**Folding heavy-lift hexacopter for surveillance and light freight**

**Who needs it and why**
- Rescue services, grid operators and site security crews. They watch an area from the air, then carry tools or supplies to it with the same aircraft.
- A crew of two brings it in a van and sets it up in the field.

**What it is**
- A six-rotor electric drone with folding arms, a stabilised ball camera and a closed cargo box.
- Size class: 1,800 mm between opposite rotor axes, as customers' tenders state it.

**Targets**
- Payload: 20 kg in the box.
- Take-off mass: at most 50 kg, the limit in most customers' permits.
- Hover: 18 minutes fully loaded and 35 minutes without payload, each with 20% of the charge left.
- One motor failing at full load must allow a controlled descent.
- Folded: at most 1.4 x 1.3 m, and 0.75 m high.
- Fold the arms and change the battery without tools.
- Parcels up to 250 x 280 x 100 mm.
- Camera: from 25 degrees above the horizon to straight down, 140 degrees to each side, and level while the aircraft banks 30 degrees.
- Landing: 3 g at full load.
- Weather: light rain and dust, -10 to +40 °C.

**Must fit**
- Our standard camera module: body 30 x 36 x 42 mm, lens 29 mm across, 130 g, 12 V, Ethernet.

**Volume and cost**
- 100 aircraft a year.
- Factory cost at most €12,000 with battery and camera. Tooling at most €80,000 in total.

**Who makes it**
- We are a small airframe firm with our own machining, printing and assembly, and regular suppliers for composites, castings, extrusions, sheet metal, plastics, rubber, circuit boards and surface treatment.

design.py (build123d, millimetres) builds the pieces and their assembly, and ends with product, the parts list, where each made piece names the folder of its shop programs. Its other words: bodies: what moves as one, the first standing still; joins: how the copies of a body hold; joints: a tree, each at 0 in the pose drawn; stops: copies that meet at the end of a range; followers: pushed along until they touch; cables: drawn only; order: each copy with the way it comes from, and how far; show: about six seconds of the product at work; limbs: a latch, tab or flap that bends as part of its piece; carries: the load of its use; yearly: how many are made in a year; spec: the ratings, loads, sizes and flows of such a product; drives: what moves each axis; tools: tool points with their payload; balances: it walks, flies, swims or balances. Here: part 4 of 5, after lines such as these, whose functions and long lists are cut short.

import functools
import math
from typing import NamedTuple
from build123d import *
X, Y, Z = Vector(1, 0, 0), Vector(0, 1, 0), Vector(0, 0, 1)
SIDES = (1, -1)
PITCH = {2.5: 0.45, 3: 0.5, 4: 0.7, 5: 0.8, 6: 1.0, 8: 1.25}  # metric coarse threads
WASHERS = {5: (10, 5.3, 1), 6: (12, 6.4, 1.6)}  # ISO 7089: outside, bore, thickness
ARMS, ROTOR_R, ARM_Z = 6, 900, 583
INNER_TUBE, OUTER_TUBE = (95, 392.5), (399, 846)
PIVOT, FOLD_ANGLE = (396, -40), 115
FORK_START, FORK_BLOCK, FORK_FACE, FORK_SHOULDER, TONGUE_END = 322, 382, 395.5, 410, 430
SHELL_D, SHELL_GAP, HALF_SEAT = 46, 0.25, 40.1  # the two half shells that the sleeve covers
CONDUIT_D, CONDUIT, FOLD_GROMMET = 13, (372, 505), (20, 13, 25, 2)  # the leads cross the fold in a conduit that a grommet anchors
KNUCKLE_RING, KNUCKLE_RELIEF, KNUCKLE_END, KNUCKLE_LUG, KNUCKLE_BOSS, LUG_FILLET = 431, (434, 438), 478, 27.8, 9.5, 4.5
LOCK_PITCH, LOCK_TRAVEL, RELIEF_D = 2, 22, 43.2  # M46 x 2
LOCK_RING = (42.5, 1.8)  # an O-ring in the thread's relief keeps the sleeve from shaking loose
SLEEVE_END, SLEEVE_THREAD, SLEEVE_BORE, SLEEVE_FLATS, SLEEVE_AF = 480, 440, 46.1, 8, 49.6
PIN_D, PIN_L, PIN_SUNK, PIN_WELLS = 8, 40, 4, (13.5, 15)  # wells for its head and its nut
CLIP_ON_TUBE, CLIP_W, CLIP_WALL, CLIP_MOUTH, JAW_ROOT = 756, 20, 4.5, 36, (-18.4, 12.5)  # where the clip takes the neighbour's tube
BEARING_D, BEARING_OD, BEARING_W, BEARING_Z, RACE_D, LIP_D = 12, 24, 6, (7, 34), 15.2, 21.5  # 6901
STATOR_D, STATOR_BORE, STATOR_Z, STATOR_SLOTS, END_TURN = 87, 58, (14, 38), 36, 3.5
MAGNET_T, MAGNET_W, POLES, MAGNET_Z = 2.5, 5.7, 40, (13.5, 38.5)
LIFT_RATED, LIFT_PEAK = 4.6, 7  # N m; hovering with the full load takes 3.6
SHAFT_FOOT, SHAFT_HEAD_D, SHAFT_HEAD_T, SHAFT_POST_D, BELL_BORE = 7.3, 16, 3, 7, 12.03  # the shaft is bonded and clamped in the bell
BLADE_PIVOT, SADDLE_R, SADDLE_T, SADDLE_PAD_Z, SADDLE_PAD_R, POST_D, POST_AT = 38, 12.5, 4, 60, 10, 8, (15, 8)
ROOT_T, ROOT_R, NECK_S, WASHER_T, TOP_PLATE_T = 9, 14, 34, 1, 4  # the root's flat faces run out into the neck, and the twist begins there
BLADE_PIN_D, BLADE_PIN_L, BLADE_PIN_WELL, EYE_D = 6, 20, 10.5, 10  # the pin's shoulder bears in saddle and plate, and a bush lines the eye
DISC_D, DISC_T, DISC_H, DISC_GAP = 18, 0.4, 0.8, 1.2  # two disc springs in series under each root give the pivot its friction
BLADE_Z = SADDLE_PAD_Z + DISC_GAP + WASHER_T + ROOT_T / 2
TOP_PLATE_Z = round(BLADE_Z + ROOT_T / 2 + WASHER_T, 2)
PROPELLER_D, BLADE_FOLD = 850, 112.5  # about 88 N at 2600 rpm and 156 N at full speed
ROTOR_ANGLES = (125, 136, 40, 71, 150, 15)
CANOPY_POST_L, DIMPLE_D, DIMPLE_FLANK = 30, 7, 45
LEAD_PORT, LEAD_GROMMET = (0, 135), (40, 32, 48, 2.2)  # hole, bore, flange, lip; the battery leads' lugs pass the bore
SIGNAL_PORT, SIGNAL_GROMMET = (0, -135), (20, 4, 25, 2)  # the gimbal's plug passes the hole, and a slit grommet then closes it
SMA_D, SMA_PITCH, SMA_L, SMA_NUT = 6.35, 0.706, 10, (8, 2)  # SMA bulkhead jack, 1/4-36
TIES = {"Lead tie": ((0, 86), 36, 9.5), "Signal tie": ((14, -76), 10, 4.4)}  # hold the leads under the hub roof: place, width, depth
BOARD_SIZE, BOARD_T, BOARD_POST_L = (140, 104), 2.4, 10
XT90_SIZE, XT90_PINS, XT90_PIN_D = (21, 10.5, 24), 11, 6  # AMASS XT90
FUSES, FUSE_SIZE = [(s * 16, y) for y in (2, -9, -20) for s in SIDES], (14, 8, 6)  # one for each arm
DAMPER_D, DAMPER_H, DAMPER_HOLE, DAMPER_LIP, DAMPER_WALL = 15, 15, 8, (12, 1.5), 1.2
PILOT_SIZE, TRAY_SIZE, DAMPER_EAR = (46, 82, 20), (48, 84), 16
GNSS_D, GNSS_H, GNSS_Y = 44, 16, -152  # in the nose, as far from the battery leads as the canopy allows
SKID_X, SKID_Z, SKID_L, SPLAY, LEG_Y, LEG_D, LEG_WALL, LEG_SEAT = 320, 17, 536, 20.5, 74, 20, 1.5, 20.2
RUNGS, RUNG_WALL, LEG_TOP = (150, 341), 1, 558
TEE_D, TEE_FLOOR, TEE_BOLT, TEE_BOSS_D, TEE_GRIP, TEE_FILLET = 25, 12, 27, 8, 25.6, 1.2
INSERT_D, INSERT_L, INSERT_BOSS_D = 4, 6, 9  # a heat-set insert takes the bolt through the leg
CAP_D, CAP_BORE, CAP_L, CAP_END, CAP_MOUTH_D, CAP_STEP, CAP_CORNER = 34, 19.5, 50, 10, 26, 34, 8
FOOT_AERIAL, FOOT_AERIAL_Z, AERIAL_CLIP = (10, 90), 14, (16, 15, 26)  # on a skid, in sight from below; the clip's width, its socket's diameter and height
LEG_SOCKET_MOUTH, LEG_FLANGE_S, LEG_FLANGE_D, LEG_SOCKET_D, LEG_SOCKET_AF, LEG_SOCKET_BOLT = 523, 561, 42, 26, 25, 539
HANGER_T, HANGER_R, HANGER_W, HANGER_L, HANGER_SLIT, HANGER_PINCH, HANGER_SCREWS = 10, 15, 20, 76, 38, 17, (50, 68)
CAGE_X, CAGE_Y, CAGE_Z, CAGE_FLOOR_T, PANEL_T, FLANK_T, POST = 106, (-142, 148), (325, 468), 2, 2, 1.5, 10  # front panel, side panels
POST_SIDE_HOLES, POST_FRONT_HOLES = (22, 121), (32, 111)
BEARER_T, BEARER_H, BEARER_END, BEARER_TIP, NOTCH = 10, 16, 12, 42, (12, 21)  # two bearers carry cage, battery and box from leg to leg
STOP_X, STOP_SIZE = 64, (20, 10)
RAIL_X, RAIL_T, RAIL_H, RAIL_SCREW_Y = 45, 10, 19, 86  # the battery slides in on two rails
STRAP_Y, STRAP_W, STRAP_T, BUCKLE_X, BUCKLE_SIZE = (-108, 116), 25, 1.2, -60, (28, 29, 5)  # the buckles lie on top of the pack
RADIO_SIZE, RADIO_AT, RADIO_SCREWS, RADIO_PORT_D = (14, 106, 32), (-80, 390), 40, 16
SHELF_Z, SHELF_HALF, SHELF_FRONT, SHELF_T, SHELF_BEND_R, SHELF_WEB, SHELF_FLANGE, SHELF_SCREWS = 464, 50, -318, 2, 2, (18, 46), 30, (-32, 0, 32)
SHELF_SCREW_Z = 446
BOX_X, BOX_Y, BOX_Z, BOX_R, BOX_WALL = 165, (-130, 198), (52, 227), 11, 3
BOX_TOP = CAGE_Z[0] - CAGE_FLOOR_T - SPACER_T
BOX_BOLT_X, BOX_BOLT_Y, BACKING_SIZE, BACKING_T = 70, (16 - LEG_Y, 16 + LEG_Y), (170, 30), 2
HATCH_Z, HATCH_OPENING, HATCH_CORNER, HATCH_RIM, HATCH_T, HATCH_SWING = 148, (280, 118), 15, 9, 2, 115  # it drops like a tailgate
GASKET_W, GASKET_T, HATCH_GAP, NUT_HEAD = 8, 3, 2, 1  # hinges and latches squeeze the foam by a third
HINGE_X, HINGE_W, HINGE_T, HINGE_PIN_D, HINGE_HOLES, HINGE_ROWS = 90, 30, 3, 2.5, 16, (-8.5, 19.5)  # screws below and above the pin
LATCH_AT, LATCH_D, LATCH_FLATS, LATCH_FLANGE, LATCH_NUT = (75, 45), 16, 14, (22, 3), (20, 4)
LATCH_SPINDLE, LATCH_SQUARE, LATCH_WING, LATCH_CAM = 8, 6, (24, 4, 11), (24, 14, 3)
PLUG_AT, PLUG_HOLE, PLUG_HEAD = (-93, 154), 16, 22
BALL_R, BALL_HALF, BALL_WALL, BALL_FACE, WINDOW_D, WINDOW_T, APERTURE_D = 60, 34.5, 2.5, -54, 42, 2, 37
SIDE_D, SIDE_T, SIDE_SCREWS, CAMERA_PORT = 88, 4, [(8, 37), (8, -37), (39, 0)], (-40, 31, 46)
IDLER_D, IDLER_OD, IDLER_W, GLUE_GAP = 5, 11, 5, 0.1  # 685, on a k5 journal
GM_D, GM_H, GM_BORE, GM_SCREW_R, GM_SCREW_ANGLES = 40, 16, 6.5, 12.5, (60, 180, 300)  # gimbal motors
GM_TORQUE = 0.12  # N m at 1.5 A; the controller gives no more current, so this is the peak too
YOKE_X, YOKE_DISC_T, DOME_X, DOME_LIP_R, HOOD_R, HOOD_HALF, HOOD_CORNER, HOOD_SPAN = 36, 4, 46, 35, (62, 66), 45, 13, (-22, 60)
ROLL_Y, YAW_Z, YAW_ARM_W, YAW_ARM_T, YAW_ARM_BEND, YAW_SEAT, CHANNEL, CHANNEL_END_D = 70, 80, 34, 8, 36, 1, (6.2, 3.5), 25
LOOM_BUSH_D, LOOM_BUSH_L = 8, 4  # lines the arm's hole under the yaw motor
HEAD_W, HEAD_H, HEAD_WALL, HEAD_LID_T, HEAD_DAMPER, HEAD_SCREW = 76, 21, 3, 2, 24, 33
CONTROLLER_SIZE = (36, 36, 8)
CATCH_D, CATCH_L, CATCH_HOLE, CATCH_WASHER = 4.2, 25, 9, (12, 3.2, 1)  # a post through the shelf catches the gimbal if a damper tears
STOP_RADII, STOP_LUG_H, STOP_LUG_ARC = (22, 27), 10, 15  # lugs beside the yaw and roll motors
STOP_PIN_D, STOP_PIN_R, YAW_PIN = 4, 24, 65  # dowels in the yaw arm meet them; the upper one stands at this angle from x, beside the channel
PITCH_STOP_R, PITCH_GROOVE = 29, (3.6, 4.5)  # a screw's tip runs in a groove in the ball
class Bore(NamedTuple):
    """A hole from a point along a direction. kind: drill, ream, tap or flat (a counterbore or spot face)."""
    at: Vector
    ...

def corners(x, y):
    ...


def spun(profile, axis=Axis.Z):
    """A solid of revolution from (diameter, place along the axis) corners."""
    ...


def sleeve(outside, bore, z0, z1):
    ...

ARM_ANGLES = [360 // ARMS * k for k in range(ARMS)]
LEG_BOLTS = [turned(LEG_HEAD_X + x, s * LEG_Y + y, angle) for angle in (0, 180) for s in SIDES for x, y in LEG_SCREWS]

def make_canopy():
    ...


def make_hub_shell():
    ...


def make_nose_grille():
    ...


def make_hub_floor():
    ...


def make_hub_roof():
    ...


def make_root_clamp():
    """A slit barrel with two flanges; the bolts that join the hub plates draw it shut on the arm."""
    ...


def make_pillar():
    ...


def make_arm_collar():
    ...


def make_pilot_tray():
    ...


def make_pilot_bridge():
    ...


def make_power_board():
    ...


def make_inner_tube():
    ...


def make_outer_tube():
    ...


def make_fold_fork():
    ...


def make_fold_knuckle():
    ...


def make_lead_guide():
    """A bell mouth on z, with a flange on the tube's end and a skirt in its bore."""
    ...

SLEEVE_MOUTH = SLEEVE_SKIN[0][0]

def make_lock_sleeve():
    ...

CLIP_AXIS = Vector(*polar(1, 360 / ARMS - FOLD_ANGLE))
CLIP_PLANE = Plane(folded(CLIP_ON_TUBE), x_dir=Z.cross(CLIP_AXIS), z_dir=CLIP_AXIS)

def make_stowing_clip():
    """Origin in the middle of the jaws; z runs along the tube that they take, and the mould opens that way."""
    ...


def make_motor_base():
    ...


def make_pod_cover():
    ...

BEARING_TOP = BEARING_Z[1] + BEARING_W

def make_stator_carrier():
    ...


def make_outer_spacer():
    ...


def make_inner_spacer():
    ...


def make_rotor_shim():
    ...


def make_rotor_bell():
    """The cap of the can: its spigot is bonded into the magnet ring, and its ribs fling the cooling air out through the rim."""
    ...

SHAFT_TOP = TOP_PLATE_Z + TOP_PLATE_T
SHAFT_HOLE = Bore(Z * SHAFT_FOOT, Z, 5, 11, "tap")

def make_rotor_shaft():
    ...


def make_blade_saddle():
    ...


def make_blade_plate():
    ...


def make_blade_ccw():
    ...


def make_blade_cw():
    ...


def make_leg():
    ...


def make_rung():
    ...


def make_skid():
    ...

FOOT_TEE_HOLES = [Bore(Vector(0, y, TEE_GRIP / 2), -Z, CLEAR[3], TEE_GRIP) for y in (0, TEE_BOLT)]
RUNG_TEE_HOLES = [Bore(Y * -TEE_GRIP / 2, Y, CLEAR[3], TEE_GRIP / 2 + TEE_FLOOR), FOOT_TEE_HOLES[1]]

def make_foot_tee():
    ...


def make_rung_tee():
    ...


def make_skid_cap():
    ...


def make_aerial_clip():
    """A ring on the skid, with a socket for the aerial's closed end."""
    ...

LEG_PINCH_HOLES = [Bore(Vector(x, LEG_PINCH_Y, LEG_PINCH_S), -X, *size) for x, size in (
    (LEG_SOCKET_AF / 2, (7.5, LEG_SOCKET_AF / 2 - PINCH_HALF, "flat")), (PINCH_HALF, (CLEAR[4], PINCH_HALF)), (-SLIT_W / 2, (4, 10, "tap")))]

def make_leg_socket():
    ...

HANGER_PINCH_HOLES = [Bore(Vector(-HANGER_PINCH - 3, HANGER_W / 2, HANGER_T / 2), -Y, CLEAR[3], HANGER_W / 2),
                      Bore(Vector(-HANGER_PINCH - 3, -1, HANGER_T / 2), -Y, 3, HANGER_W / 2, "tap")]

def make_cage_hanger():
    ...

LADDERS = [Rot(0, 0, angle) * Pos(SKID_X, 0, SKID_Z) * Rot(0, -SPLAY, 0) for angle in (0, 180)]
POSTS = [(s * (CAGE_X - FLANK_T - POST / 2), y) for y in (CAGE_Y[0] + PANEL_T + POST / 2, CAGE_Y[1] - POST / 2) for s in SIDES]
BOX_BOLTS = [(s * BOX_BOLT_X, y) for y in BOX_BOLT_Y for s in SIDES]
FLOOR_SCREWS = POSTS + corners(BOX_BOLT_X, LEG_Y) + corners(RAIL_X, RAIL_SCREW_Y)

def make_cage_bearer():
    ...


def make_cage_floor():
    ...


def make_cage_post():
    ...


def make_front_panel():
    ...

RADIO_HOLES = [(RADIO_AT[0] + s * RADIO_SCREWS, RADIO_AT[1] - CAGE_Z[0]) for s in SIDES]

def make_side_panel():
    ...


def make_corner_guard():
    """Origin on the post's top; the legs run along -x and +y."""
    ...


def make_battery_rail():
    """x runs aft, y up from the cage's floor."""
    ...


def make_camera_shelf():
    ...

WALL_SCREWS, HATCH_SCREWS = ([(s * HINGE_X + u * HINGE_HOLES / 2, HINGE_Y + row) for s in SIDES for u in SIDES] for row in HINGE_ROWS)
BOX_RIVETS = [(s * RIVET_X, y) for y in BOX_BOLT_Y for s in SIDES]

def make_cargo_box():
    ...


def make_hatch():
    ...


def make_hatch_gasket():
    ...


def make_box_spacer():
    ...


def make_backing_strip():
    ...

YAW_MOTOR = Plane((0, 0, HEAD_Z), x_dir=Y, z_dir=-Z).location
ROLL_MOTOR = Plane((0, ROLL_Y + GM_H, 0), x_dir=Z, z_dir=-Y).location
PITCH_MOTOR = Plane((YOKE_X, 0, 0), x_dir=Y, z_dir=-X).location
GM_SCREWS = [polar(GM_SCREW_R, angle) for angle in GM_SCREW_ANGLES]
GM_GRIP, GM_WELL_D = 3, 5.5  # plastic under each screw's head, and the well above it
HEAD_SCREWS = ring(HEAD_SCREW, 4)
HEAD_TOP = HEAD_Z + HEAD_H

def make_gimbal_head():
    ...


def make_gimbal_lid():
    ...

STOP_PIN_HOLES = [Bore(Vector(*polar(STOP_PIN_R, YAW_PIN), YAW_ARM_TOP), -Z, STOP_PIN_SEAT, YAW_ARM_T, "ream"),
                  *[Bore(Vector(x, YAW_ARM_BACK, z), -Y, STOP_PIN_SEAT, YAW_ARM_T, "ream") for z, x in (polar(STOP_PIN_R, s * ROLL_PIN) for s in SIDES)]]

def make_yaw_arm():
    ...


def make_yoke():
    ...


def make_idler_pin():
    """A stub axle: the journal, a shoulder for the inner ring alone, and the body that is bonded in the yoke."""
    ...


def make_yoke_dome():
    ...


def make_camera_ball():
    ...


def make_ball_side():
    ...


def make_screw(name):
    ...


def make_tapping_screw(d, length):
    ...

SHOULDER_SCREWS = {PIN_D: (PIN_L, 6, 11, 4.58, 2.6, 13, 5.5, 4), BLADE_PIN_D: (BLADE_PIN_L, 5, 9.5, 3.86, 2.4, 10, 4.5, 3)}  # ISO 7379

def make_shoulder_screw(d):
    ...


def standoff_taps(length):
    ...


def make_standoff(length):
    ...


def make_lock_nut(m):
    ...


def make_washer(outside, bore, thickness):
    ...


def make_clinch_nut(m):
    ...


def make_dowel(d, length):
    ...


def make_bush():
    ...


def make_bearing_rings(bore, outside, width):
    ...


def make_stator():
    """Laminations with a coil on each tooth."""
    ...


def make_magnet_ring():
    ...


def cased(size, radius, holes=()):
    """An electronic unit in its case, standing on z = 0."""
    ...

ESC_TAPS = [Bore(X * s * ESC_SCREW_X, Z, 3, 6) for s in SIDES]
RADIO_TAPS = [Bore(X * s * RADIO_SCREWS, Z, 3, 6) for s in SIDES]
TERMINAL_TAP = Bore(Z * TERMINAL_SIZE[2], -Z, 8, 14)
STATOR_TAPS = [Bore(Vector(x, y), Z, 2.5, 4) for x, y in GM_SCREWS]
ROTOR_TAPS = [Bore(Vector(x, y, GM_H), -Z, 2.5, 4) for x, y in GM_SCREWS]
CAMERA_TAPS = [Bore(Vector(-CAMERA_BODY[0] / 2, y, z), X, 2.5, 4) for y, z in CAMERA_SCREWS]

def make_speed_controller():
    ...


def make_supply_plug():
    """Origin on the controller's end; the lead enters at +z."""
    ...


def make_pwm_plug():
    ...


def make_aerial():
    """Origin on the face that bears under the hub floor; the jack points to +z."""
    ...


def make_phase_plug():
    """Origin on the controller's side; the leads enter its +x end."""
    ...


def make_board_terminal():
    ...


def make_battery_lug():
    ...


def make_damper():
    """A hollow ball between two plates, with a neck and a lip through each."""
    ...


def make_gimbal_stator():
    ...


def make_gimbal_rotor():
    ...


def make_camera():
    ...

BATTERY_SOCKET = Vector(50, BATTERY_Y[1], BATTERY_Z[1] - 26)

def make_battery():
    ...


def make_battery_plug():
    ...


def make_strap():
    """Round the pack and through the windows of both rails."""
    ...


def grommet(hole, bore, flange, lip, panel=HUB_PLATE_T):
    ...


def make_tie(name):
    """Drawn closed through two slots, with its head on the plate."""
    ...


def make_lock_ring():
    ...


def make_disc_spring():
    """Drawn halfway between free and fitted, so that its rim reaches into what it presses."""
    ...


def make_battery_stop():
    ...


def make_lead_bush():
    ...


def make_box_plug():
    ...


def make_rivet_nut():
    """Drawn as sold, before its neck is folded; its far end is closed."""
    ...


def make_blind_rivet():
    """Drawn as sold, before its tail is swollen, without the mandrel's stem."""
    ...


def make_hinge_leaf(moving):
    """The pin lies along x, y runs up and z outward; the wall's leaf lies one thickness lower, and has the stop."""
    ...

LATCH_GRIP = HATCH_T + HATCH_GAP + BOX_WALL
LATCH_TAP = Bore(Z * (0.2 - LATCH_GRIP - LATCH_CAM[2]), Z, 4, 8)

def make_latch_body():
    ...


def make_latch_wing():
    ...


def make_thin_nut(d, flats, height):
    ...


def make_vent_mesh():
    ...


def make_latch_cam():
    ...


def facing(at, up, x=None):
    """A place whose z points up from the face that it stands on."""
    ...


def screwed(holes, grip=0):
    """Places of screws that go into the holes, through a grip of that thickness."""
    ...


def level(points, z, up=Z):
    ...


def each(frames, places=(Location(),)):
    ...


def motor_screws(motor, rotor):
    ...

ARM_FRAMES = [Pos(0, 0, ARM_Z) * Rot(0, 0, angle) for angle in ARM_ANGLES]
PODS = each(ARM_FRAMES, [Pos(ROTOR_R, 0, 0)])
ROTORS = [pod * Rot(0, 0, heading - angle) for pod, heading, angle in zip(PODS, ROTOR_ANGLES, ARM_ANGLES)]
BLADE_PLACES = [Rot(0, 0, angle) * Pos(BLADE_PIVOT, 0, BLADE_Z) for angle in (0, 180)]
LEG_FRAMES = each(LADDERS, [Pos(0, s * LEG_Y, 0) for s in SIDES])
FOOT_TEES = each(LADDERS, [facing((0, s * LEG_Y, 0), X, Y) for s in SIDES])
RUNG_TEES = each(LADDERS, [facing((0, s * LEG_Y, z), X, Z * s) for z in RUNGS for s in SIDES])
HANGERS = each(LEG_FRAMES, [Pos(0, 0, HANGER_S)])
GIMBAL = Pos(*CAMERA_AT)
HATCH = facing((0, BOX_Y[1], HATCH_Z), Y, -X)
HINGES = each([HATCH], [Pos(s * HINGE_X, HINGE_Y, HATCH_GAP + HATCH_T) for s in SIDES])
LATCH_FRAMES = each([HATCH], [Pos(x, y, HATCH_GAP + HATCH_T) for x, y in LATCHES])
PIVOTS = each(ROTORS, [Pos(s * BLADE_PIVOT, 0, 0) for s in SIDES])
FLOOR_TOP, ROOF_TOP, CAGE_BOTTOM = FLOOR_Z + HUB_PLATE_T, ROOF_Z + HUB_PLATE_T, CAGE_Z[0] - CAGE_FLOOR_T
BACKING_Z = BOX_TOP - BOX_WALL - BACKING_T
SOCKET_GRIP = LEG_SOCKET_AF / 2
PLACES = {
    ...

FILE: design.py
    "Outer spacer": each(PODS, [Pos(0, 0, BEARING_Z[0] + BEARING_W)]), "Inner spacer": each(ROTORS, [Pos(0, 0, BEARING_Z[0] + BEARING_W)]),
    "Rotor shim": each(ROTORS, [Pos(0, 0, BEARING_TOP)]), "Rotor bell": ROTORS, "Magnet ring": ROTORS, "Rotor shaft": ROTORS,
    "Thrust washer": each(ROTORS, [Pos(0, 0, BEARING_Z[0] - 1)]), "Thrust screw": each(ROTORS, screwed([SHAFT_HOLE], SHAFT_FOOT - BEARING_Z[0] + 1)),
    "Blade saddle": ROTORS, "Blade plate": each(ROTORS, [Pos(0, 0, TOP_PLATE_Z)]), "Saddle screw": each(ROTORS, level(corners(*POST_AT), SHAFT_TOP)),
    "Blade pin": each(PIVOTS, level([(0, 0)], SHAFT_TOP, -Z)), "Pivot washer": each(PIVOTS, [Pos(0, 0, SHAFT_TOP)]),
    "Pivot nut": each(PIVOTS, [Pos(0, 0, SHAFT_TOP + WASHERS[5][2])]), "Blade bush": each(PIVOTS, [Pos(0, 0, BLADE_Z - ROOT_T / 2)]),
    "Blade washer": each(ROTORS, [Pos(s * BLADE_PIVOT, 0, z) for z in (SADDLE_PAD_Z + DISC_GAP, TOP_PLATE_Z - WASHER_T) for s in SIDES]),
    "Disc spring": each(ROTORS, [facing((s * BLADE_PIVOT, 0, SADDLE_PAD_Z + DISC_GAP / 2 - up * DISC_H), Z * up) for up in SIDES for s in SIDES]),
    "Blade CCW": each(ROTORS[::2], BLADE_PLACES), "Blade CW": each(ROTORS[1::2], BLADE_PLACES),

    "Leg socket": LEG_FRAMES, "Socket screw": level(LEG_BOLTS, FLOOR_TOP), "Leg": each(LEG_FRAMES, [facing((0, 0, 0), X, Z)]),
    "Leg bolt": each(LEG_FRAMES, [facing((SOCKET_GRIP, 0, LEG_SOCKET_BOLT), X)]), "Leg nut": each(LEG_FRAMES, [facing((-SOCKET_GRIP, 0, LEG_SOCKET_BOLT), -X)]),
    "Leg pinch screw": each(LEG_FRAMES, screwed(LEG_PINCH_HOLES[1:2])),
    "Rung": each(LADDERS, [facing((0, 0, z), X, Y) for z in RUNGS]), "Skid": each(LADDERS, [facing((0, 0, 0), X, Y)]),
    "Foot tee": FOOT_TEES, "Foot bolt": each(FOOT_TEES, screwed(FOOT_TEE_HOLES)), "Foot nut": each(FOOT_TEES, [facing(h.at - Z * TEE_GRIP, -Z) for h in FOOT_TEE_HOLES]),
    "Rung tee": RUNG_TEES, "Tee bolt": each(RUNG_TEES, screwed(RUNG_TEE_HOLES)),
    "Tee nut": each(RUNG_TEES, [facing(h.at + h.along * h.depth, h.along, X) for h in RUNG_TEE_HOLES[1:]]), "Tee insert": each(RUNG_TEES, [facing(Y * (TEE_FLOOR + INSERT_L), Y)]),
    "Skid cap": each(LADDERS, [facing((0, s * (SKID_L / 2 + CAP_END), 0), Y * -s) for s in SIDES]),
    "Aerial clip": LADDERS[:1], "Foot aerial": [LADDERS[0] * Pos(0, 0, FOOT_AERIAL_Z)],
    "Cage hanger": HANGERS, "Hanger screw": each(HANGERS, screwed(HANGER_PINCH_HOLES[:1])),
    "Cage bearer": [facing((0, s * LEG_Y + BEARER_T / 2, CAGE_Z[0]), -Y, X) for s in SIDES], "Bearer screw": each(HANGERS, level([(-u, 0) for u in HANGER_SCREWS], 0, -Z)),

    "Cage floor": [Pos(0, 0, CAGE_BOTTOM)], "Cage post": level(POSTS, CAGE_Z[0]), "Floor screw": level(FLOOR_SCREWS, CAGE_BOTTOM, -Z),
    "Front panel": [facing((0, CAGE_Y[0] + PANEL_T, CAGE_Z[0]), -Y, X)],
    "Side panel": [facing((x, 0, CAGE_Z[0]), X, Y) for x in (CAGE_X - FLANK_T, -CAGE_X)],
    "Panel screw": [*[facing((x, CAGE_Y[0], CAGE_Z[0] + z), -Y) for x, _ in POSTS[:2] for z in POST_FRONT_HOLES],
                    *[facing((s * CAGE_X, y, CAGE_Z[0] + z), X * s) for s in SIDES for _, y in POSTS[::2] for z in POST_SIDE_HOLES]],
    "Corner guard": [Pos(*POSTS[0], CAGE_Z[1]), Pos(*POSTS[1], CAGE_Z[1]) * Rot(0, 0, -90)], "Guard screw": level(POSTS[:2], CAGE_Z[1] + 4),
    "Battery rail": [facing((s * RAIL_X - RAIL_T / 2, 0, CAGE_Z[0]), X, Y) for s in SIDES],
    "Battery stop": [facing((s * STOP_X, CAGE_Y[0] + PANEL_T, SHELF_SCREW_Z), -Y) for s in SIDES],
    "Battery": [Location()], "Battery plug": [Pos(BATTERY_SOCKET)], "Strap": [Pos(0, y, 0) for y in STRAP_Y],
    "Radio": [facing((CAGE_X, *RADIO_AT), X, Y)], "Radio screw": [facing((CAGE_X - FLANK_T, y, CAGE_Z[0] + z), -X) for y, z in RADIO_HOLES],
    "Camera shelf": [Location()], "Shelf screw": [facing((x, CAGE_Y[0] - SHELF_T, SHELF_SCREW_Z), -Y) for x in SHELF_SCREWS],
    "Shelf nut": [facing((x, CAGE_Y[0] + PANEL_T, SHELF_SCREW_Z), Y) for x in SHELF_SCREWS],
    "Cargo box": [Location()], "Backing strip": [Pos(0, y, BACKING_Z) for y in BOX_BOLT_Y], "Box nut": level(BOX_BOLTS, BACKING_Z, -Z),
    "Box spacer": level(BOX_BOLTS, BOX_TOP), "Box bolt": level(BOX_BOLTS, CAGE_Z[0]), "Box plug": [facing((BOX_X, *PLUG_AT), X)],
    "Strip rivet": level(BOX_RIVETS, BOX_TOP), "Hatch gasket": [HATCH * Pos(0, 0, HATCH_GAP - GASKET_T)], "Hatch": [HATCH * Pos(0, 0, HATCH_GAP)],
    "Wall nut": each([HATCH], level(WALL_SCREWS, 0)), "Wall screw": each([HATCH], level(WALL_SCREWS, NUT_HEAD + HINGE_T)), "Wall leaf": HINGES, "Hatch leaf": HINGES,
    "Hatch nut": each([HATCH], level(HATCH_SCREWS, HATCH_GAP, -Z)), "Hatch screw": each([HATCH], level(HATCH_SCREWS, HATCH_GAP + HATCH_T + HINGE_T)),
    "Latch body": LATCH_FRAMES, "Latch wing": LATCH_FRAMES, "Latch cam": LATCH_FRAMES, "Latch nut": each(LATCH_FRAMES, [facing(Z * -HATCH_T, -Z, X)]),
    "Latch screw": each(LATCH_FRAMES, level([(0, 0)], -LATCH_GRIP - LATCH_CAM[2], -Z)),

    "Gimbal head": [GIMBAL], "Gimbal lid": [GIMBAL * Pos(0, 0, HEAD_TOP)], "Lid screw": each([GIMBAL], level(HEAD_SCREWS, HEAD_TOP + HEAD_LID_T)),
    "Gimbal controller": [GIMBAL * facing((0, 0, HEAD_TOP), -Z)], "Catch post": [GIMBAL * Pos(0, 0, HEAD_TOP)],
    "Catch washer": [GIMBAL * Pos(0, 0, HEAD_TOP + CATCH_L)], "Catch screw": [GIMBAL * Pos(0, 0, HEAD_TOP + CATCH_L + CATCH_WASHER[2])],
    "Gimbal stator": each([GIMBAL], [YAW_MOTOR, ROLL_MOTOR, PITCH_MOTOR]), "Gimbal rotor": each([GIMBAL], [YAW_MOTOR, ROLL_MOTOR, PITCH_MOTOR]),
    "Gimbal screw": each([GIMBAL], [place for motor in (YAW_MOTOR, ROLL_MOTOR, PITCH_MOTOR) for rotor in (False, True) if (motor, rotor) != (YAW_MOTOR, True)
                                    for place in motor_screws(motor, rotor)]),
    "Yaw screw": each([GIMBAL * YAW_MOTOR], level(GM_SCREWS, GM_H + YAW_ARM_T - YAW_SEAT)), "Loom bush": [GIMBAL * Pos(0, 0, YAW_Z)],
    "Stop pin": each([GIMBAL], [facing(hole.at + hole.along * hole.depth, -hole.along) for hole in STOP_PIN_HOLES[:1]] + [facing(hole.at, hole.along) for hole in STOP_PIN_HOLES[1:]]),
    "Yaw arm": [GIMBAL], "Yoke": [GIMBAL], "Yoke dome": [GIMBAL, GIMBAL * Rot(0, 0, 180)], "Camera ball": [GIMBAL], "Ball side": [GIMBAL],
    "Stop screw": [GIMBAL * facing((YOKE_X + YOKE_DISC_T, -PITCH_STOP_R, 0), X)],
    "Side screw": [GIMBAL * facing((2 - BALL_HALF, y, z), -X) for y, z in SIDE_SCREWS],
    "Camera": [GIMBAL], "Camera screw": each([GIMBAL], screwed(CAMERA_TAPS, GM_GRIP)), "Window": [GIMBAL * facing((0, BALL_FACE + 0.5, 0), Y)],
    "Idler outer ring": [GIMBAL * facing((-BALL_HALF, 0, 0), X)], "Idler inner ring": [GIMBAL * facing((-BALL_HALF, 0, 0), X)],
    "Idler pin": [GIMBAL * facing((IDLER_W - BALL_HALF, 0, 0), -X)],
}

SCREWS = {
    "Clamp bolt": "ISO4762 M4x55", "Root screw": "ISO4762 M4x8", "Belly screw": "ISO7380 M3x6", "Pillar screw": "ISO7380 M3x8", "Grille screw": "ISO7380 M3x10",
    "Post screw": "ISO7380 M3x8", "Canopy screw": "ISO7380 M3x8", "Board screw": "ISO7380 M3x6", "Terminal screw": "ISO7380 M8x12", "Knuckle screw": "ISO7380 M3x6",
    "Fork screw": "ISO7380 M3x5", "Clip screw": "ISO4762 M4x10", "Pinch screw": "ISO4762 M4x16", "Locating screw": "ISO7380 M3x4",
    "Cover screw": "ISO4762 M3x10", "Controller screw": "ISO7380 M3x6", "Carrier screw": "ISO4762 M4x10", "Thrust screw": "ISO7380 M5x10",
    "Saddle screw": "ISO7380 M4x30", "Socket screw": "ISO4762 M4x10", "Leg bolt": "ISO4762 M3x30", "Tee bolt": "ISO7380 M3x30", "Foot bolt": "ISO7380 M3x30",
    "Hanger screw": "ISO4762 M3x20", "Bearer screw": "ISO4762 M4x20", "Floor screw": "ISO7380 M4x10", "Panel screw": "ISO7380 M4x8",
    "Guard screw": "ISO7380 M4x12", "Radio screw": "ISO7380 M3x6", "Shelf screw": "ISO7380 M4x6", "Box bolt": "ISO7380 M6x16",
    "Gimbal screw": "ISO7380 M2.5x6", "Camera screw": "ISO7380 M2.5x6", "Catch screw": "ISO7380 M3x6",
    "Wall screw": "ISO7380 M4x14", "Hatch screw": "ISO7380 M4x8", "Latch screw": "ISO7380 M4x6",
    "Yaw screw": "ISO7380 M2.5x10", "Bridge screw": "ISO7380 M3x8", "Leg pinch screw": "ISO4762 M4x12",
}


def copies(name, shape=None):
    return [place * (shape or make_screw(SCREWS[name])) for place in PLACES[name]]


if __name__ == "__main__":
    bearing_inner, bearing_outer = make_bearing_rings(BEARING_D, BEARING_OD, BEARING_W)
    idler_inner, idler_outer = make_bearing_rings(IDLER_D, IDLER_OD, IDLER_W)
    assembly = Compound(children=[
        *copies("Canopy", make_canopy()),  # Canopy
        *copies("Hub shell", make_hub_shell()),  # Hub shell
        *copies("Nose grille", make_nose_grille()),  # Nose grille
        *copies("Hub floor", make_hub_floor()),  # Hub floor
        *copies("Hub roof", make_hub_roof()),  # Hub roof
        *copies("Root clamp", make_root_clamp()),  # Root clamp
        *copies("Root screw"),  # Root screw
        *copies("Clamp bolt"),  # Clamp bolt
        *copies("Clamp nut", make_clinch_nut(4)),  # Clamp nut
        *copies("Arm collar", make_arm_collar()),  # Arm collar
        *copies("Pillar", make_pillar()),  # Pillar
        *copies("Belly screw"),  # Belly screw
        *copies("Pillar screw"),  # Pillar screw
        *copies("Grille screw"),  # Grille screw
        *copies("Grille nut", make_clinch_nut(3)),  # Grille nut
        *copies("Canopy post", make_standoff(CANOPY_POST_L)),  # Canopy post
        *copies("Post screw"),  # Post screw
        *copies("Canopy screw"),  # Canopy screw
        *copies("Lead grommet", grommet(*LEAD_GROMMET)),  # Lead grommet
        *copies("Signal grommet", grommet(*SIGNAL_GROMMET)),  # Signal grommet
        *copies("Vent mesh", make_vent_mesh()),  # Vent mesh
        *copies("Aerial", make_aerial()),  # Aerial
        *copies("Aerial nut", make_thin_nut(SMA_D, *SMA_NUT)),  # Aerial nut
        *copies("Lead tie", make_tie("Lead tie")),  # Lead tie
        *copies("Signal tie", make_tie("Signal tie")),  # Signal tie
        *copies("Board post", make_standoff(BOARD_POST_L)),  # Board post
        *copies("Power board", make_power_board()),  # Power board
        *copies("Board screw"),  # Board screw
        *copies("Arm plug", cased(XT90_SIZE, 2)),  # Arm plug
        *copies("Arm fuse", cased(FUSE_SIZE, 1)),  # Arm fuse
        *copies("Board terminal", make_board_terminal()),  # Board terminal
        *copies("Battery lug", make_battery_lug()),  # Battery lug
        *copies("Terminal screw"),  # Terminal screw
        *copies("Pilot bridge", make_pilot_bridge()),  # Pilot bridge
        *copies("Bridge screw"),  # Bridge screw
        *copies("Bridge nut", make_clinch_nut(3)),  # Bridge nut
        *copies("Pilot damper", make_damper()),  # Pilot damper
        *copies("Gimbal damper", make_damper()),  # Gimbal damper
        *copies("Pilot tray", make_pilot_tray()),  # Pilot tray
        *copies("Flight controller", cased(PILOT_SIZE, 5)),  # Flight controller
        *copies("Satellite receiver", spun([(0, 0), (GNSS_D, 0), (GNSS_D, GNSS_H - 4), (GNSS_D - 10, GNSS_H), (0, GNSS_H)])),  # Satellite receiver
        *copies("Inner tube", make_inner_tube()),  # Inner tube
        *copies("Fold fork", make_fold_fork()),  # Fold fork
        *copies("Fork screw"),  # Fork screw
        *copies("Stowing clip", make_stowing_clip()),  # Stowing clip
        *copies("Clip screw"),  # Clip screw
        *copies("Fold pin", make_shoulder_screw(PIN_D)),  # Fold pin
        *copies("Fold washer", make_washer(*WASHERS[6])),  # Fold washer
        *copies("Fold nut", make_lock_nut(6)),  # Fold nut
        *copies("Fold grommet", grommet(*FOLD_GROMMET, FORK_FACE - INNER_TUBE[1])),  # Fold grommet
        *copies("Fold bush", make_bush()),  # Fold bush
        *copies("Fold knuckle", make_fold_knuckle()),  # Fold knuckle
        *copies("Knuckle screw"),  # Knuckle screw
        *copies("Lead guide", make_lead_guide()),  # Lead guide
        *copies("Lock ring", make_lock_ring()),  # Lock ring
        *copies("Lock sleeve", make_lock_sleeve()),  # Lock sleeve
        *copies("Outer tube", make_outer_tube()),  # Outer tube
        *copies("Motor base", make_motor_base()),  # Motor base
        *copies("Pinch screw"),  # Pinch screw
        *copies("Locating screw"),  # Locating screw
        *copies("Lead bush", make_lead_bush()),  # Lead bush
        *copies("Pod cover", make_pod_cover()),  # Pod cover
        *copies("Cover screw"),  # Cover screw
        *copies("Speed controller", make_speed_controller()),  # Speed controller
        *copies("Phase plug", make_phase_plug()),  # Phase plug
        *copies("Supply plug", make_supply_plug()),  # Supply plug
        *copies("PWM plug", make_pwm_plug()),  # PWM plug
        *copies("Controller screw"),  # Controller screw
        *copies("Stator carrier", make_stator_carrier()),  # Stator carrier
        *copies("Carrier screw"),  # Carrier screw
        *copies("Stator", make_stator()),  # Stator
        *copies("Bearing outer ring", bearing_outer),  # Bearing outer ring
        *copies("Bearing inner ring", bearing_inner),  # Bearing inner ring
        *copies("Outer spacer", make_outer_spacer()),  # Outer spacer
        *copies("Inner spacer", make_inner_spacer()),  # Inner spacer
        *copies("Rotor shim", make_rotor_shim()),  # Rotor shim
        *copies("Rotor bell", make_rotor_bell()),  # Rotor bell
        *copies("Magnet ring", make_magnet_ring()),  # Magnet ring
        *copies("Rotor shaft", make_rotor_shaft()),  # Rotor shaft
        *copies("Thrust washer", sleeve(15, 5.3, 0, 1)),  # Thrust washer
        *copies("Thrust screw"),  # Thrust screw
        *copies("Blade saddle", make_blade_saddle()),  # Blade saddle
        *copies("Blade plate", make_blade_plate()),  # Blade plate
        *copies("Saddle screw"),  # Saddle screw
        *copies("Blade pin", make_shoulder_screw(BLADE_PIN_D)),  # Blade pin
        *copies("Pivot washer", make_washer(*WASHERS[5])),  # Pivot washer
        *copies("Pivot nut", make_lock_nut(5)),  # Pivot nut
        *copies("Blade bush", make_washer(EYE_D, BLADE_PIN_D + 0.04, ROOT_T)),  # Blade bush
        *copies("Blade washer", sleeve(2 * SADDLE_PAD_R, BLADE_PIN_D + 0.2, 0, WASHER_T)),  # Blade washer
        *copies("Disc spring", make_disc_spring()),  # Disc spring
        *copies("Blade CCW", make_blade_ccw()),  # Blade CCW
        *copies("Blade CW", make_blade_cw()),  # Blade CW
        *copies("Leg socket", make_leg_socket()),  # Leg socket
        *copies("Socket screw"),  # Socket screw
        *copies("Leg", make_leg()),  # Leg
        *copies("Leg bolt"),  # Leg bolt
        *copies("Leg nut", make_lock_nut(3)),  # Leg nut
        *copies("Leg pinch screw"),  # Leg pinch screw
        *copies("Rung", make_rung()),  # Rung
        *copies("Skid", make_skid()),  # Skid
        *copies("Foot tee", make_foot_tee()),  # Foot tee
        *copies("Foot bolt"),  # Foot bolt
        *copies("Foot nut", make_lock_nut(3)),  # Foot nut
        *copies("Rung tee", make_rung_tee()),  # Rung tee
        *copies("Tee bolt"),  # Tee bolt
        *copies("Tee nut", make_lock_nut(3)),  # Tee nut
        *copies("Tee insert", sleeve(INSERT_D, 3, -INSERT_L, 0)),  # Tee insert
        *copies("Skid cap", make_skid_cap()),  # Skid cap
        *copies("Aerial clip", make_aerial_clip()),  # Aerial clip
        *copies("Foot aerial", spun([(0, 0), (FOOT_AERIAL[0], 0), (FOOT_AERIAL[0], FOOT_AERIAL[1] - 2), (FOOT_AERIAL[0] - 4, FOOT_AERIAL[1]), (0, FOOT_AERIAL[1])])),  # Foot aerial
        *copies("Cage hanger", make_cage_hanger()),  # Cage hanger
        *copies("Hanger screw"),  # Hanger screw
        *copies("Cage bearer", make_cage_bearer()),  # Cage bearer
        *copies("Bearer screw"),  # Bearer screw
        *copies("Cage floor", make_cage_floor()),  # Cage floor
        *copies("Cage post", make_cage_post()),  # Cage post
        *copies("Floor screw"),  # Floor screw
        *copies("Front panel", make_front_panel()),  # Front panel
        *copies("Side panel", make_side_panel()),  # Side panel
        *copies("Panel screw"),  # Panel screw
        *copies("Corner guard", make_corner_guard()),  # Corner guard
        *copies("Guard screw"),  # Guard screw
        *copies("Battery rail", make_battery_rail()),  # Battery rail
        *copies("Battery stop", make_battery_stop()),  # Battery stop
        *copies("Battery", make_battery()),  # Battery
        *copies("Battery plug", make_battery_plug()),  # Battery plug
        *copies("Strap", make_strap()),  # Strap
        *copies("Radio", cased((*RADIO_SIZE[1:], RADIO_SIZE[0]), 4, RADIO_TAPS)),  # Radio
        *copies("Radio screw"),  # Radio screw
        *copies("Camera shelf", make_camera_shelf()),  # Camera shelf
        *copies("Shelf screw"),  # Shelf screw
        *copies("Shelf nut", make_clinch_nut(4)),  # Shelf nut
        *copies("Cargo box", make_cargo_box()),  # Cargo box
        *copies("Backing strip", make_backing_strip()),  # Backing strip
        *copies("Strip rivet", make_blind_rivet()),  # Strip rivet
        *copies("Box nut", make_clinch_nut(6)),  # Box nut
        *copies("Box spacer", make_box_spacer()),  # Box spacer
        *copies("Box bolt"),  # Box bolt
        *copies("Box plug", make_box_plug()),  # Box plug
        *copies("Hatch gasket", make_hatch_gasket()),  # Hatch gasket
        *copies("Hatch", make_hatch()),  # Hatch
        *copies("Hatch nut", make_clinch_nut(4)),  # Hatch nut
        *copies("Hatch screw"),  # Hatch screw
        *copies("Hatch leaf", make_hinge_leaf(True)),  # Hatch leaf
        *copies("Wall leaf", make_hinge_leaf(False)),  # Wall leaf
        *copies("Wall nut", make_rivet_nut()),  # Wall nut
        *copies("Wall screw"),  # Wall screw
        *copies("Latch body", make_latch_body()),  # Latch body
        *copies("Latch wing", make_latch_wing()),  # Latch wing
        *copies("Latch nut", make_thin_nut(LATCH_D, *LATCH_NUT)),  # Latch nut
        *copies("Latch cam", make_latch_cam()),  # Latch cam
        *copies("Latch screw"),  # Latch screw
        *copies("Gimbal head", make_gimbal_head()),  # Gimbal head
        *copies("Gimbal lid", make_gimbal_lid()),  # Gimbal lid
        *copies("Lid screw", make_tapping_screw(2.9, 9.5)),  # Lid screw
        *copies("Gimbal controller", cased(CONTROLLER_SIZE, 3)),  # Gimbal controller
        *copies("Catch post", sleeve(CATCH_D, 3, 0, CATCH_L)),  # Catch post
        *copies("Catch washer", make_washer(*CATCH_WASHER)),  # Catch washer
        *copies("Catch screw"),  # Catch screw
        *copies("Gimbal stator", make_gimbal_stator()),  # Gimbal stator
        *copies("Gimbal rotor", make_gimbal_rotor()),  # Gimbal rotor
        *copies("Gimbal screw"),  # Gimbal screw
        *copies("Yaw arm", make_yaw_arm()),  # Yaw arm
        *copies("Yaw screw"),  # Yaw screw
        *copies("Loom bush", sleeve(LOOM_BUSH_D + 0.06, GM_BORE, -LOOM_BUSH_L, 0)),  # Loom bush
        *copies("Stop pin", make_dowel(STOP_PIN_D, YAW_ARM_T + STOP_LUG_H)),  # Stop pin
        *copies("Yoke", make_yoke()),  # Yoke
        *copies("Stop screw", make_tapping_screw(2.9, 9.5)),  # Stop screw
        *copies("Yoke dome", make_yoke_dome()),  # Yoke dome
        *copies("Camera ball", make_camera_ball()),  # Camera ball
        *copies("Ball side", make_ball_side()),  # Ball side
        *copies("Side screw", make_tapping_screw(2.2, 6.5)),  # Side screw
        *copies("Camera", make_camera()),  # Camera
        *copies("Camera screw"),  # Camera screw
        *copies("Window", spun([(0, 0), (WINDOW_D, 0), (WINDOW_D, WINDOW_T), (0, WINDOW_T)])),  # Window
        *copies("Idler outer ring", idler_outer),  # Idler outer ring
        *copies("Idler inner ring", idler_inner),  # Idler inner ring
        *copies("Idler pin", make_idler_pin()),  # Idler pin
    ])


# ---------------------------------------------------------------- the product

def every(*pieces):
    return [f"{piece}-{n + 1}" for piece in pieces for n in range(len(PLACES[piece]))]


def share(piece, k, shares=ARMS):
    """The copies of a piece that belong to the k-th arm, leg or leg frame."""
    count = len(PLACES[piece]) // shares
    return every(piece)[k * count:(k + 1) * count]


def blades(k):
    return share("Blade CW" if k % 2 else "Blade CCW", k // 2, ARMS // 2)


def place_of(copy):
    piece, _, number = copy.rpartition("-")
    return PLACES[piece][int(number) - 1]


def xyz(v):
    return [round(c, 4) + 0.0 for c in Vector(v)]


def point(frame, *at):
    return xyz((frame * Pos(*at)).position)


def heading(frame, way):
    return Vector(point(frame, way)) - frame.position


def female(holes):
    return [{"male": False, "d": h.d, "pitch": PITCH[h.d], "from": xyz(h.at), "to": xyz(h.at + h.along * h.depth)} for h in holes]


def made(material, finish, **more):
    return {"material": material, "finish": finish, **more}


def bought(name, material, finish, grams, **more):
    return {"bought": name, "material": material, "finish": finish, "grams": grams, **more}


def shoulder_screw(d, grams):
    """Too hard for a plating bath; the shoulder's size holds over its coat."""
    length, m, thread, _, neck_l, *_ = SHOULDER_SCREWS[d]
    return bought(f"shoulder screw {d} x {length}, M{m}, ISO 7379, 12.9", "alloy steel 12.9", "zinc flake", grams,
                  threads=[{"male": True, "d": m, "pitch": PITCH[m], "from": [0, 0, -neck_l], "to": [0, 0, -thread]}])


def standoff(length, grams):
    return bought(f"hexagon standoff M3 x {length}, female-female, 5.5 across flats, brass", "brass", "brass", grams,
                  threads=female(standoff_taps(length)))

def lock_thread(male, start, end):
    return [{"male": male, "d": SHELL_D, "pitch": LOCK_PITCH, "from": [start, 0, 0], "to": [end, 0, 0]}]


def sma_thread(male, length):
    return [{"male": male, "d": SMA_D, "pitch": SMA_PITCH, "from": [0, 0, 0], "to": [0, 0, length]}]


ANODISED, BLACK, GREY = "#1c1c1e anodised", "#1c1c1e plastic", "#2c2c2e plastic"
BAR, SHEET, STRONG = "aluminium 6061-T6", "aluminium 5052-H32", "aluminium 7075-T6"
LIFT_MOTOR = f"frameless brushless outrunner motor {STATOR_D}{STATOR_Z[1] - STATOR_Z[0]}, {STATOR_SLOTS} slots, {POLES} poles, 100 KV, 52 V, {LIFT_RATED} N m, {LIFT_PEAK} N m peak"
GIMBAL_MOTOR = f"hollow-shaft gimbal motor 40 x 16, 12 V, 5.6 ohm, {GM_TORQUE} N m, with two bearings and magnetic encoder"
HINGE = f"cranked butt hinge {HINGE_W} wide, for M4 screws, stops at {HATCH_SWING} degrees"
LATCH = f"quarter-turn wing latch for a {LATCH_D} mm hole with flats, grip {LATCH_GRIP}"
DAMPER = f"silicone damper ball {DAMPER_D} x {DAMPER_H} for {DAMPER_HOLE} mm holes"

MADE = {
    **{name: made(BAR, ANODISED) for name in (
        "Hub floor", "Hub roof", "Root clamp", "Pillar", "Inner tube", "Outer tube", "Fold fork", "Motor base", "Pod cover", "Rotor bell",
        "Blade saddle", "Blade plate", "Leg socket", "Cage post", "Gimbal lid", "Yaw arm", "Pilot bridge")},
    **{name: made(STRONG, ANODISED) for name in ("Leg", "Rung", "Skid", "Cage hanger", "Cage bearer")},
    **{name: made(BAR, "aluminium") for name in ("Stator carrier", "Outer spacer", "Inner spacer", "Rotor shim", "Box spacer")},
    "Fold knuckle": made(BAR, ANODISED, threads=lock_thread(True, KNUCKLE_RELIEF[1], KNUCKLE_END)),
    "Lock sleeve": made(BAR, ANODISED, threads=lock_thread(False, SLEEVE_THREAD, SLEEVE_END)),
    **{name: made(SHEET, ANODISED) for name in ("Cage floor", "Front panel", "Side panel", "Camera shelf", "Backing strip", "Hatch")},
    **{name: made("PA12", BLACK) for name in ("Nose grille", "Gimbal head", "Yoke", "Yoke dome", "Camera ball", "Ball side", "Aerial clip")},
    "Corner guard": made("PA12", GREY), "Stowing clip": made("PA6", BLACK), "Lead guide": made("PA6", BLACK), "Canopy": made("ASA", BLACK), "Hub shell": made("ASA", BLACK),
    "Cargo box": made("HDPE", GREY), "Hatch gasket": made("foam", "black foam"), "Battery rail": made("acetal (POM)", BLACK),
    **{name: made("PA6-GF30", BLACK) for name in ("Blade CCW", "Blade CW", "Foot tee", "Rung tee")},
    **{name: made("rubber EPDM", "black rubber") for name in ("Arm collar", "Skid cap")},
    "Rotor shaft": made("stainless steel 303", "stainless steel"), "Pilot tray": made("stainless steel 304", "stainless steel"), "Power board": made("FR4", "green"),
    "Idler pin": made("stainless steel 303", "stainless steel"),
}
BOUGHT = {
    **{name: {"bought": size, "finish": "blackened steel"} for name, size in SCREWS.items()},
    **{name: {"bought": SCREWS[name], "finish": "zinc steel"} for name in ("Saddle screw", "Terminal screw")},
    "Clamp nut": {"bought": "CLINCH M4"}, "Shelf nut": {"bought": "CLINCH M4"}, "Grille nut": {"bought": "CLINCH M3"}, "Box nut": {"bought": "CLINCH M6"},
    "Hatch nut": {"bought": "CLINCH M4"}, "Fold washer": {"bought": "ISO7089 M6"}, "Pivot washer": {"bought": "ISO7089 M5"}, "Pivot nut": {"bought": "ISO7040 M5"},
    **{name: {"bought": "ISO10511 M3", "finish": "blackened steel"} for name in ("Leg nut", "Tee nut", "Foot nut")},
    "Fold nut": {"bought": "ISO7040 M6", "finish": "blackened steel"}, "Bridge nut": {"bought": "CLINCH M3"},
    "Tee insert": {"bought": f"INSERT M3x{INSERT_L}"}, "Stop pin": {"bought": f"ISO2338 {STOP_PIN_D}x{YAW_ARM_T + STOP_LUG_H}"},
    "Lid screw": {"bought": "TAPPING 2.9x9.5"}, "Stop screw": {"bought": "TAPPING 2.9x9.5"}, "Side screw": {"bought": "TAPPING 2.2x6.5"},
    "Catch post": {"bought": f"STANDOFF M3x{CATCH_L}"},
    "Lock ring": {"bought": "ORING {}x{}".format(*LOCK_RING)}, "Battery stop": {"bought": "FOOT {}x{}".format(*STOP_SIZE)},
    "Bearing outer ring": {"bought": "BEARING 6901"}, "Bearing inner ring": {"bought": "BEARING 6901"},
    "Idler outer ring": {"bought": "BEARING 685"}, "Idler inner ring": {"bought": "BEARING 685"},
    "Fold pin": shoulder_screw(PIN_D, 23), "Blade pin": shoulder_screw(BLADE_PIN_D, 8.2),
    "Fold bush": bought("flanged composite bush 8 x 10 x 9.5, flange 15", "mild steel strip with sintered bronze and PTFE lining", "tin-plated steel", 2.75),
    "Blade bush": bought("plain bush 6 x 10 x 9, bronze", "phosphor bronze", "bronze", 3.9),
    "Blade washer": bought("composite thrust washer 6.2 x 20 x 1", "mild steel strip with sintered bronze and PTFE lining", "tin-plated steel", 2),
    "Disc spring": bought("stainless disc spring 18 x 6.2 x 0.4, free height 1, 130 N at two thirds of its travel", "stainless spring steel 301", "stainless steel", 0.7, flexible=True),
    "Thrust washer": bought("large washer ISO7093 M5, 15 x 1, zinc steel", "zinc steel", "zinc steel", 1.2),
    "Catch washer": bought("mudguard washer M3, 3.2 x 12 x 1, zinc steel", "zinc steel", "zinc steel", 0.8),
    **{name: bought("black nylon cable tie, 4.8 wide, drawn shut round a flat bundle", "pa66", "black plastic", 1.45) for name in TIES},
    "Canopy post": standoff(CANOPY_POST_L, 5.8), "Board post": standoff(BOARD_POST_L, 1.8),
    "Pilot damper": bought(f"{DAMPER}, very soft, 30 Shore A, 0.3 N/mm", "silicone", "blue rubber", 1.6, flexible=True),
    "Gimbal damper": bought(f"{DAMPER}, firm, 2.5 N/mm", "silicone", "black rubber", 1.6, flexible=True),
    "Fold grommet": bought("rubber grommet for a 20 mm hole, 20 x 13, 3 mm panel", "rubber", "black rubber", 2.3, flexible=True),
    "Lead grommet": bought("rubber grommet for a 40 mm hole, 40 x 32, 2 mm panel", "rubber", "black rubber", 6.9, flexible=True),
    "Signal grommet": bought("slit rubber cable grommet for a 20 mm hole, 20 x 4, 2 mm panel", "rubber", "black rubber", 2.8, flexible=True),
    "Vent mesh": bought("self-adhesive water-repellent vent mesh, 42 x 16", "PET", "black fabric", 0.3),
    "Aerial": bought("stub aerial 2.4 GHz, 50 long, on an SMA bulkhead jack", "brass in a plastic sheath", "black plastic", 8, threads=sma_thread(True, SMA_L)),
    "Aerial nut": bought("SMA panel nut 1/4-36, 8 across flats", "brass", "brass", 0.4, threads=sma_thread(False, SMA_NUT[1])),
    "Foot aerial": bought("sleeve dipole aerial 2.4 GHz, 10 x 90, with a coaxial lead at one end", "brass in a plastic sheath", "black plastic", 9),
    "Lead bush": bought("snap bush for a 16 mm hole, 13.6 mm bore, 8 mm wall, nylon", "PA6", "black plastic", 0.9),
    "Loom bush": bought("plain nylon bush 6.5 x 8 x 4", "PA6", "black plastic", 0.1),
    "Box plug": bought("rubber sealing plug for a 16 mm hole, 3 mm panel", "rubber", "black rubber", 2.5, flexible=True),
    "Wall nut": bought("closed-end sealing rivet nut M4, flat head 9 x 1, grip 0.5 to 3", "zinc steel", "zinc steel", 2.2, threads=female([Bore(Z * -5.5, -Z, 4, 8)])),
    "Strip rivet": bought("blind rivet 4 x 10, dome, aluminium, grip 5 to 6.5", "aluminium", "aluminium", 0.7),
    "Wall leaf": bought(HINGE, "die-cast zinc with a stainless pin", "black paint", 10), "Hatch leaf": bought(HINGE, "die-cast zinc", "black paint", 13),
    "Latch body": bought(LATCH, "PA6-GF30", "black plastic", 2.5, threads=[{"male": True, "d": LATCH_D, "pitch": 1, "from": [0, 0, 0], "to": [0, 0, 0.1 - LATCH_GRIP]}]),
    "Latch wing": bought(LATCH, "die-cast zinc", "black paint", 13, threads=female([LATCH_TAP])),
    "Latch nut": bought("thin nut M16 x 1, 20 across flats", "zinc steel", "zinc steel", 4.5,
                        threads=[{"male": False, "d": LATCH_D, "pitch": 1, "from": [0, 0, 0], "to": [0, 0, LATCH_NUT[1]]}]),
    "Latch cam": bought("latch cam 24 x 14 x 3 with run-on ramps, 6 mm square", "zinc steel", "zinc steel", 6.5),
    "Stator": bought(LIFT_MOTOR, "copper on electrical steel", "copper", 460),
    "Magnet ring": bought(LIFT_MOTOR, "NdFeB on steel", "#1c1c1e paint", 215),
    "Speed controller": bought("brushless speed controller for 14S, potted, plug-in leads, 100 V 80 A, PWM", "potted board", "black plastic", 85, threads=female(ESC_TAPS)),
    "Phase plug": bought("keyed right-angle motor plug, 3 poles, 80 A", "nylon and brass", "yellow plastic", 9),
    "Supply plug": bought("insulated bullet plug 5.5 mm, 1 pole, 100 A, keyed and coloured for its pole", "nylon and brass", "red plastic", 2.5),
    "PWM plug": bought("keyed sealed signal plug, 2 poles", "nylon and brass", "black plastic", 0.3),
    "Arm plug": bought("XT90 connector, mated pair, 500 V 90 A", "nylon and brass", "yellow plastic", 15),
    "Arm fuse": bought("surface-mount power fuse 60 A, 75 V DC", "ceramic and tinned copper", "black plastic", 2.5),
    "Board terminal": bought("press-fit power terminal, tapped M8, 49 pins, 400 A", "tin-plated brass", "tin", 41, threads=female([TERMINAL_TAP])),
    "Battery lug": bought("bare ring terminal 25 mm2, M8", "copper, tinned", "tin", 6.6),
    "Flight controller": bought("flight controller, two 5 V inputs, 3 W, three IMUs, barometer, PWM outputs", "cased board", "orange plastic", 75),
    "Satellite receiver": bought("GNSS receiver with compass, 5 V 0.5 W", "cased board", "black plastic", 35),
    "Radio": bought("radio and video link, 2.4 GHz, 12 V 6 W, Ethernet, two SMA aerial sockets", "cased board", "#4a4a4c paint", 70, threads=female(RADIO_TAPS)),
    "Battery": bought("lithium polymer battery pack 14S, 51.8 V 48 Ah, with protection board, fuse and thermistor", "cells in a case", BLACK, 9800),
    "Battery plug": bought("anti-spark battery plug, keyed, 2 poles, 500 V 180 A, 400 A in bursts", "nylon and brass", "black plastic", 40),
    "Strap": bought("battery strap 25 x 750 with cam buckle", "nylon webbing", "black fabric", 35, flexible=True),
    "Gimbal stator": bought(GIMBAL_MOTOR, "aluminium and copper", ANODISED, 38, threads=female(STATOR_TAPS)),
    "Gimbal rotor": bought(GIMBAL_MOTOR, "aluminium and steel", ANODISED, 26, threads=female(ROTOR_TAPS)),
    "Gimbal controller": bought("three-axis gimbal controller, 12 V 30 W, sine drive 3 x 1.5 A, with Ethernet pass-through", "cased board", "black plastic", 16),
    "Camera": bought("camera module, 1 inch, 20 MP, with lens, IMU and Ethernet video, 12 V 4 W", "aluminium and glass", "black paint", 130, threads=female(CAMERA_TAPS)),
    "Window": bought("optical window 42 x 2, coated", "glass", "#20262c glass", 7),
}

# What moves as one, and on which axis
LOCK_TURN, LOCK_OFF = (360 * travel / LOCK_PITCH for travel in (LOCK_TRAVEL, KNUCKLE_END + LOCK_PITCH - SLEEVE_MOUTH))
FOLDING = ("Fold knuckle", "Fold bush", "Lock ring", "Outer tube", "Motor base", "Lead bush", "Pinch screw", "Locating screw", "Pod cover", "Cover screw", "Speed controller",
           "Controller screw", "Phase plug", "Supply plug", "PWM plug", "Stator carrier", "Carrier screw", "Stator", "Bearing outer ring", "Outer spacer", "Knuckle screw", "Lead guide")
SPINNING = ("Rotor bell", "Magnet ring", "Rotor shaft", "Bearing inner ring", "Inner spacer", "Rotor shim", "Thrust washer", "Thrust screw",
            "Blade saddle", "Blade plate", "Saddle screw", "Blade pin", "Pivot washer", "Pivot nut", "Blade washer", "Disc spring")
GIMBAL_SCREWS = [share("Gimbal screw", 0, 5), every("Yaw screw"), *[share("Gimbal screw", n, 5) for n in range(1, 5)]]  # stator's, then rotor's: yaw, roll, pitch
BODIES = {"frame": ["Hub floor-1"]}
JOINTS, STOPS, DRIVES, JAWS, FOLLOWERS = [], [], [], [], []


def stowed(k):
    """Arm k made ready to fold: the saddle across the arm, both blades along it, the sleeve run back."""
    n, across = k % ARMS + 1, (90 - ROTOR_ANGLES[k % ARMS] + ARM_ANGLES[k % ARMS] + 180) % 360 - 180
    return {f"rotor {n}": across, f"blade {n}a": 90, f"blade {n}b": -90, f"lock {n}": LOCK_TURN}


for k, frame in enumerate(ARM_FRAMES):
    n, before = k + 1, (k - 1) % ARMS + 1
    BODIES |= {f"arm {n}": [c for piece in FOLDING for c in share(piece, k)], f"sleeve {n}": share("Lock sleeve", k),
               f"rotor {n}": [c for piece in SPINNING for c in share(piece, k)],
               **{f"blade {n}{side}": list(pair) for side, pair in zip("ab", zip(blades(k), share("Blade bush", k)))}}
    JOINTS += [  # the arms fold in together like a carton's flaps; "after" names only the neighbour that is in the way
        {"name": f"fold {n}", "type": "hinge", "on": "frame", "moves": f"arm {n}", "at": point(frame, *PIVOT), "axis": [0, 0, -1], "range": [0, FOLD_ANGLE],
         "after": {**stowed(k), **stowed(k - 1), **stowed(k - 2), f"fold {before}": 80}, "holds_by": [f"Lock sleeve-{n}", f"Fold fork-{n}"]},
        {"name": f"lock {n}", "type": "screw", "on": f"arm {n}", "moves": f"sleeve {n}", "at": point(frame, SLEEVE_THREAD, 0), "axis": xyz(heading(frame, X)),
         "pitch": LOCK_PITCH, "range": [0, LOCK_OFF], "comes_out": True, "holds_by": [f"Lock ring-{n}", f"Lock sleeve-{n}"]},
        {"name": f"rotor {n}", "type": "hinge", "on": f"arm {n}", "moves": f"rotor {n}", "at": point(PODS[k], 0, 0, STATOR_Z[0]), "axis": [0, 0, 1]},
        *[{"name": f"blade {n}{side}", "type": "hinge", "on": f"rotor {n}", "moves": f"blade {n}{side}", "at": xyz(place_of(copy).position), "axis": [0, 0, 1],
           "range": [-BLADE_FOLD, BLADE_FOLD], "holds_by": [washer, copy]} for side, copy, washer in zip("ab", blades(k), share("Blade washer", k))]]
    STOPS += [{"joint": f"fold {n}", "at": 0, "between": [f"Outer tube-{n}", f"Fold fork-{n}"]},
              {"joint": f"fold {n}", "at": FOLD_ANGLE, "between": [f"Outer tube-{n}", f"Stowing clip-{before}"]},
              {"joint": f"lock {n}", "at": 0, "between": [f"Lock sleeve-{n}", f"Fold fork-{n}"]}]
    for s, jaw in zip(SIDES, (f"upper jaw {n}", f"lower jaw {n}")):  # the clip's jaws spring open for the next arm's tube
        JAWS += [{"name": jaw, "of": f"Stowing clip-{n}", "box": [[-22, min(s * JAW_ROOT[1], s * 30), -CLIP_W], [30, max(s * JAW_ROOT[1], s * 30), CLIP_W]],
                  "at": point(frame, CLIP_PLANE.from_local_coords((JAW_ROOT[0], s * JAW_ROOT[1]))), "axis": xyz(heading(frame, CLIP_AXIS * s)), "range": [0, 5.1]}]
        FOLLOWERS += [{"joint": jaw, "between": [f"Stowing clip-{n}", f"Outer tube-{n % ARMS + 1}"], "toward": -1}]
    DRIVES += [{"joint": f"rotor {n}", "by": [f"Stator-{n}", f"Magnet ring-{n}"], "rated": LIFT_RATED, "peak": LIFT_PEAK, "speed": 21600, "brake": False}]
BODIES |= {
    "yaw": ["Yaw arm-1", "Gimbal rotor-1", "Gimbal stator-2", *GIMBAL_SCREWS[1], *GIMBAL_SCREWS[2], *every("Stop pin", "Loom bush")],
    "roll": ["Yoke-1", "Gimbal rotor-2", "Gimbal stator-3", *GIMBAL_SCREWS[3], *GIMBAL_SCREWS[4], *every("Yoke dome", "Stop screw", "Idler pin", "Idler inner ring")],
    "pitch": ["Gimbal rotor-3", *GIMBAL_SCREWS[5], *every("Camera ball", "Ball side", "Side screw", "Camera", "Camera screw", "Window", "Idler outer ring")]}
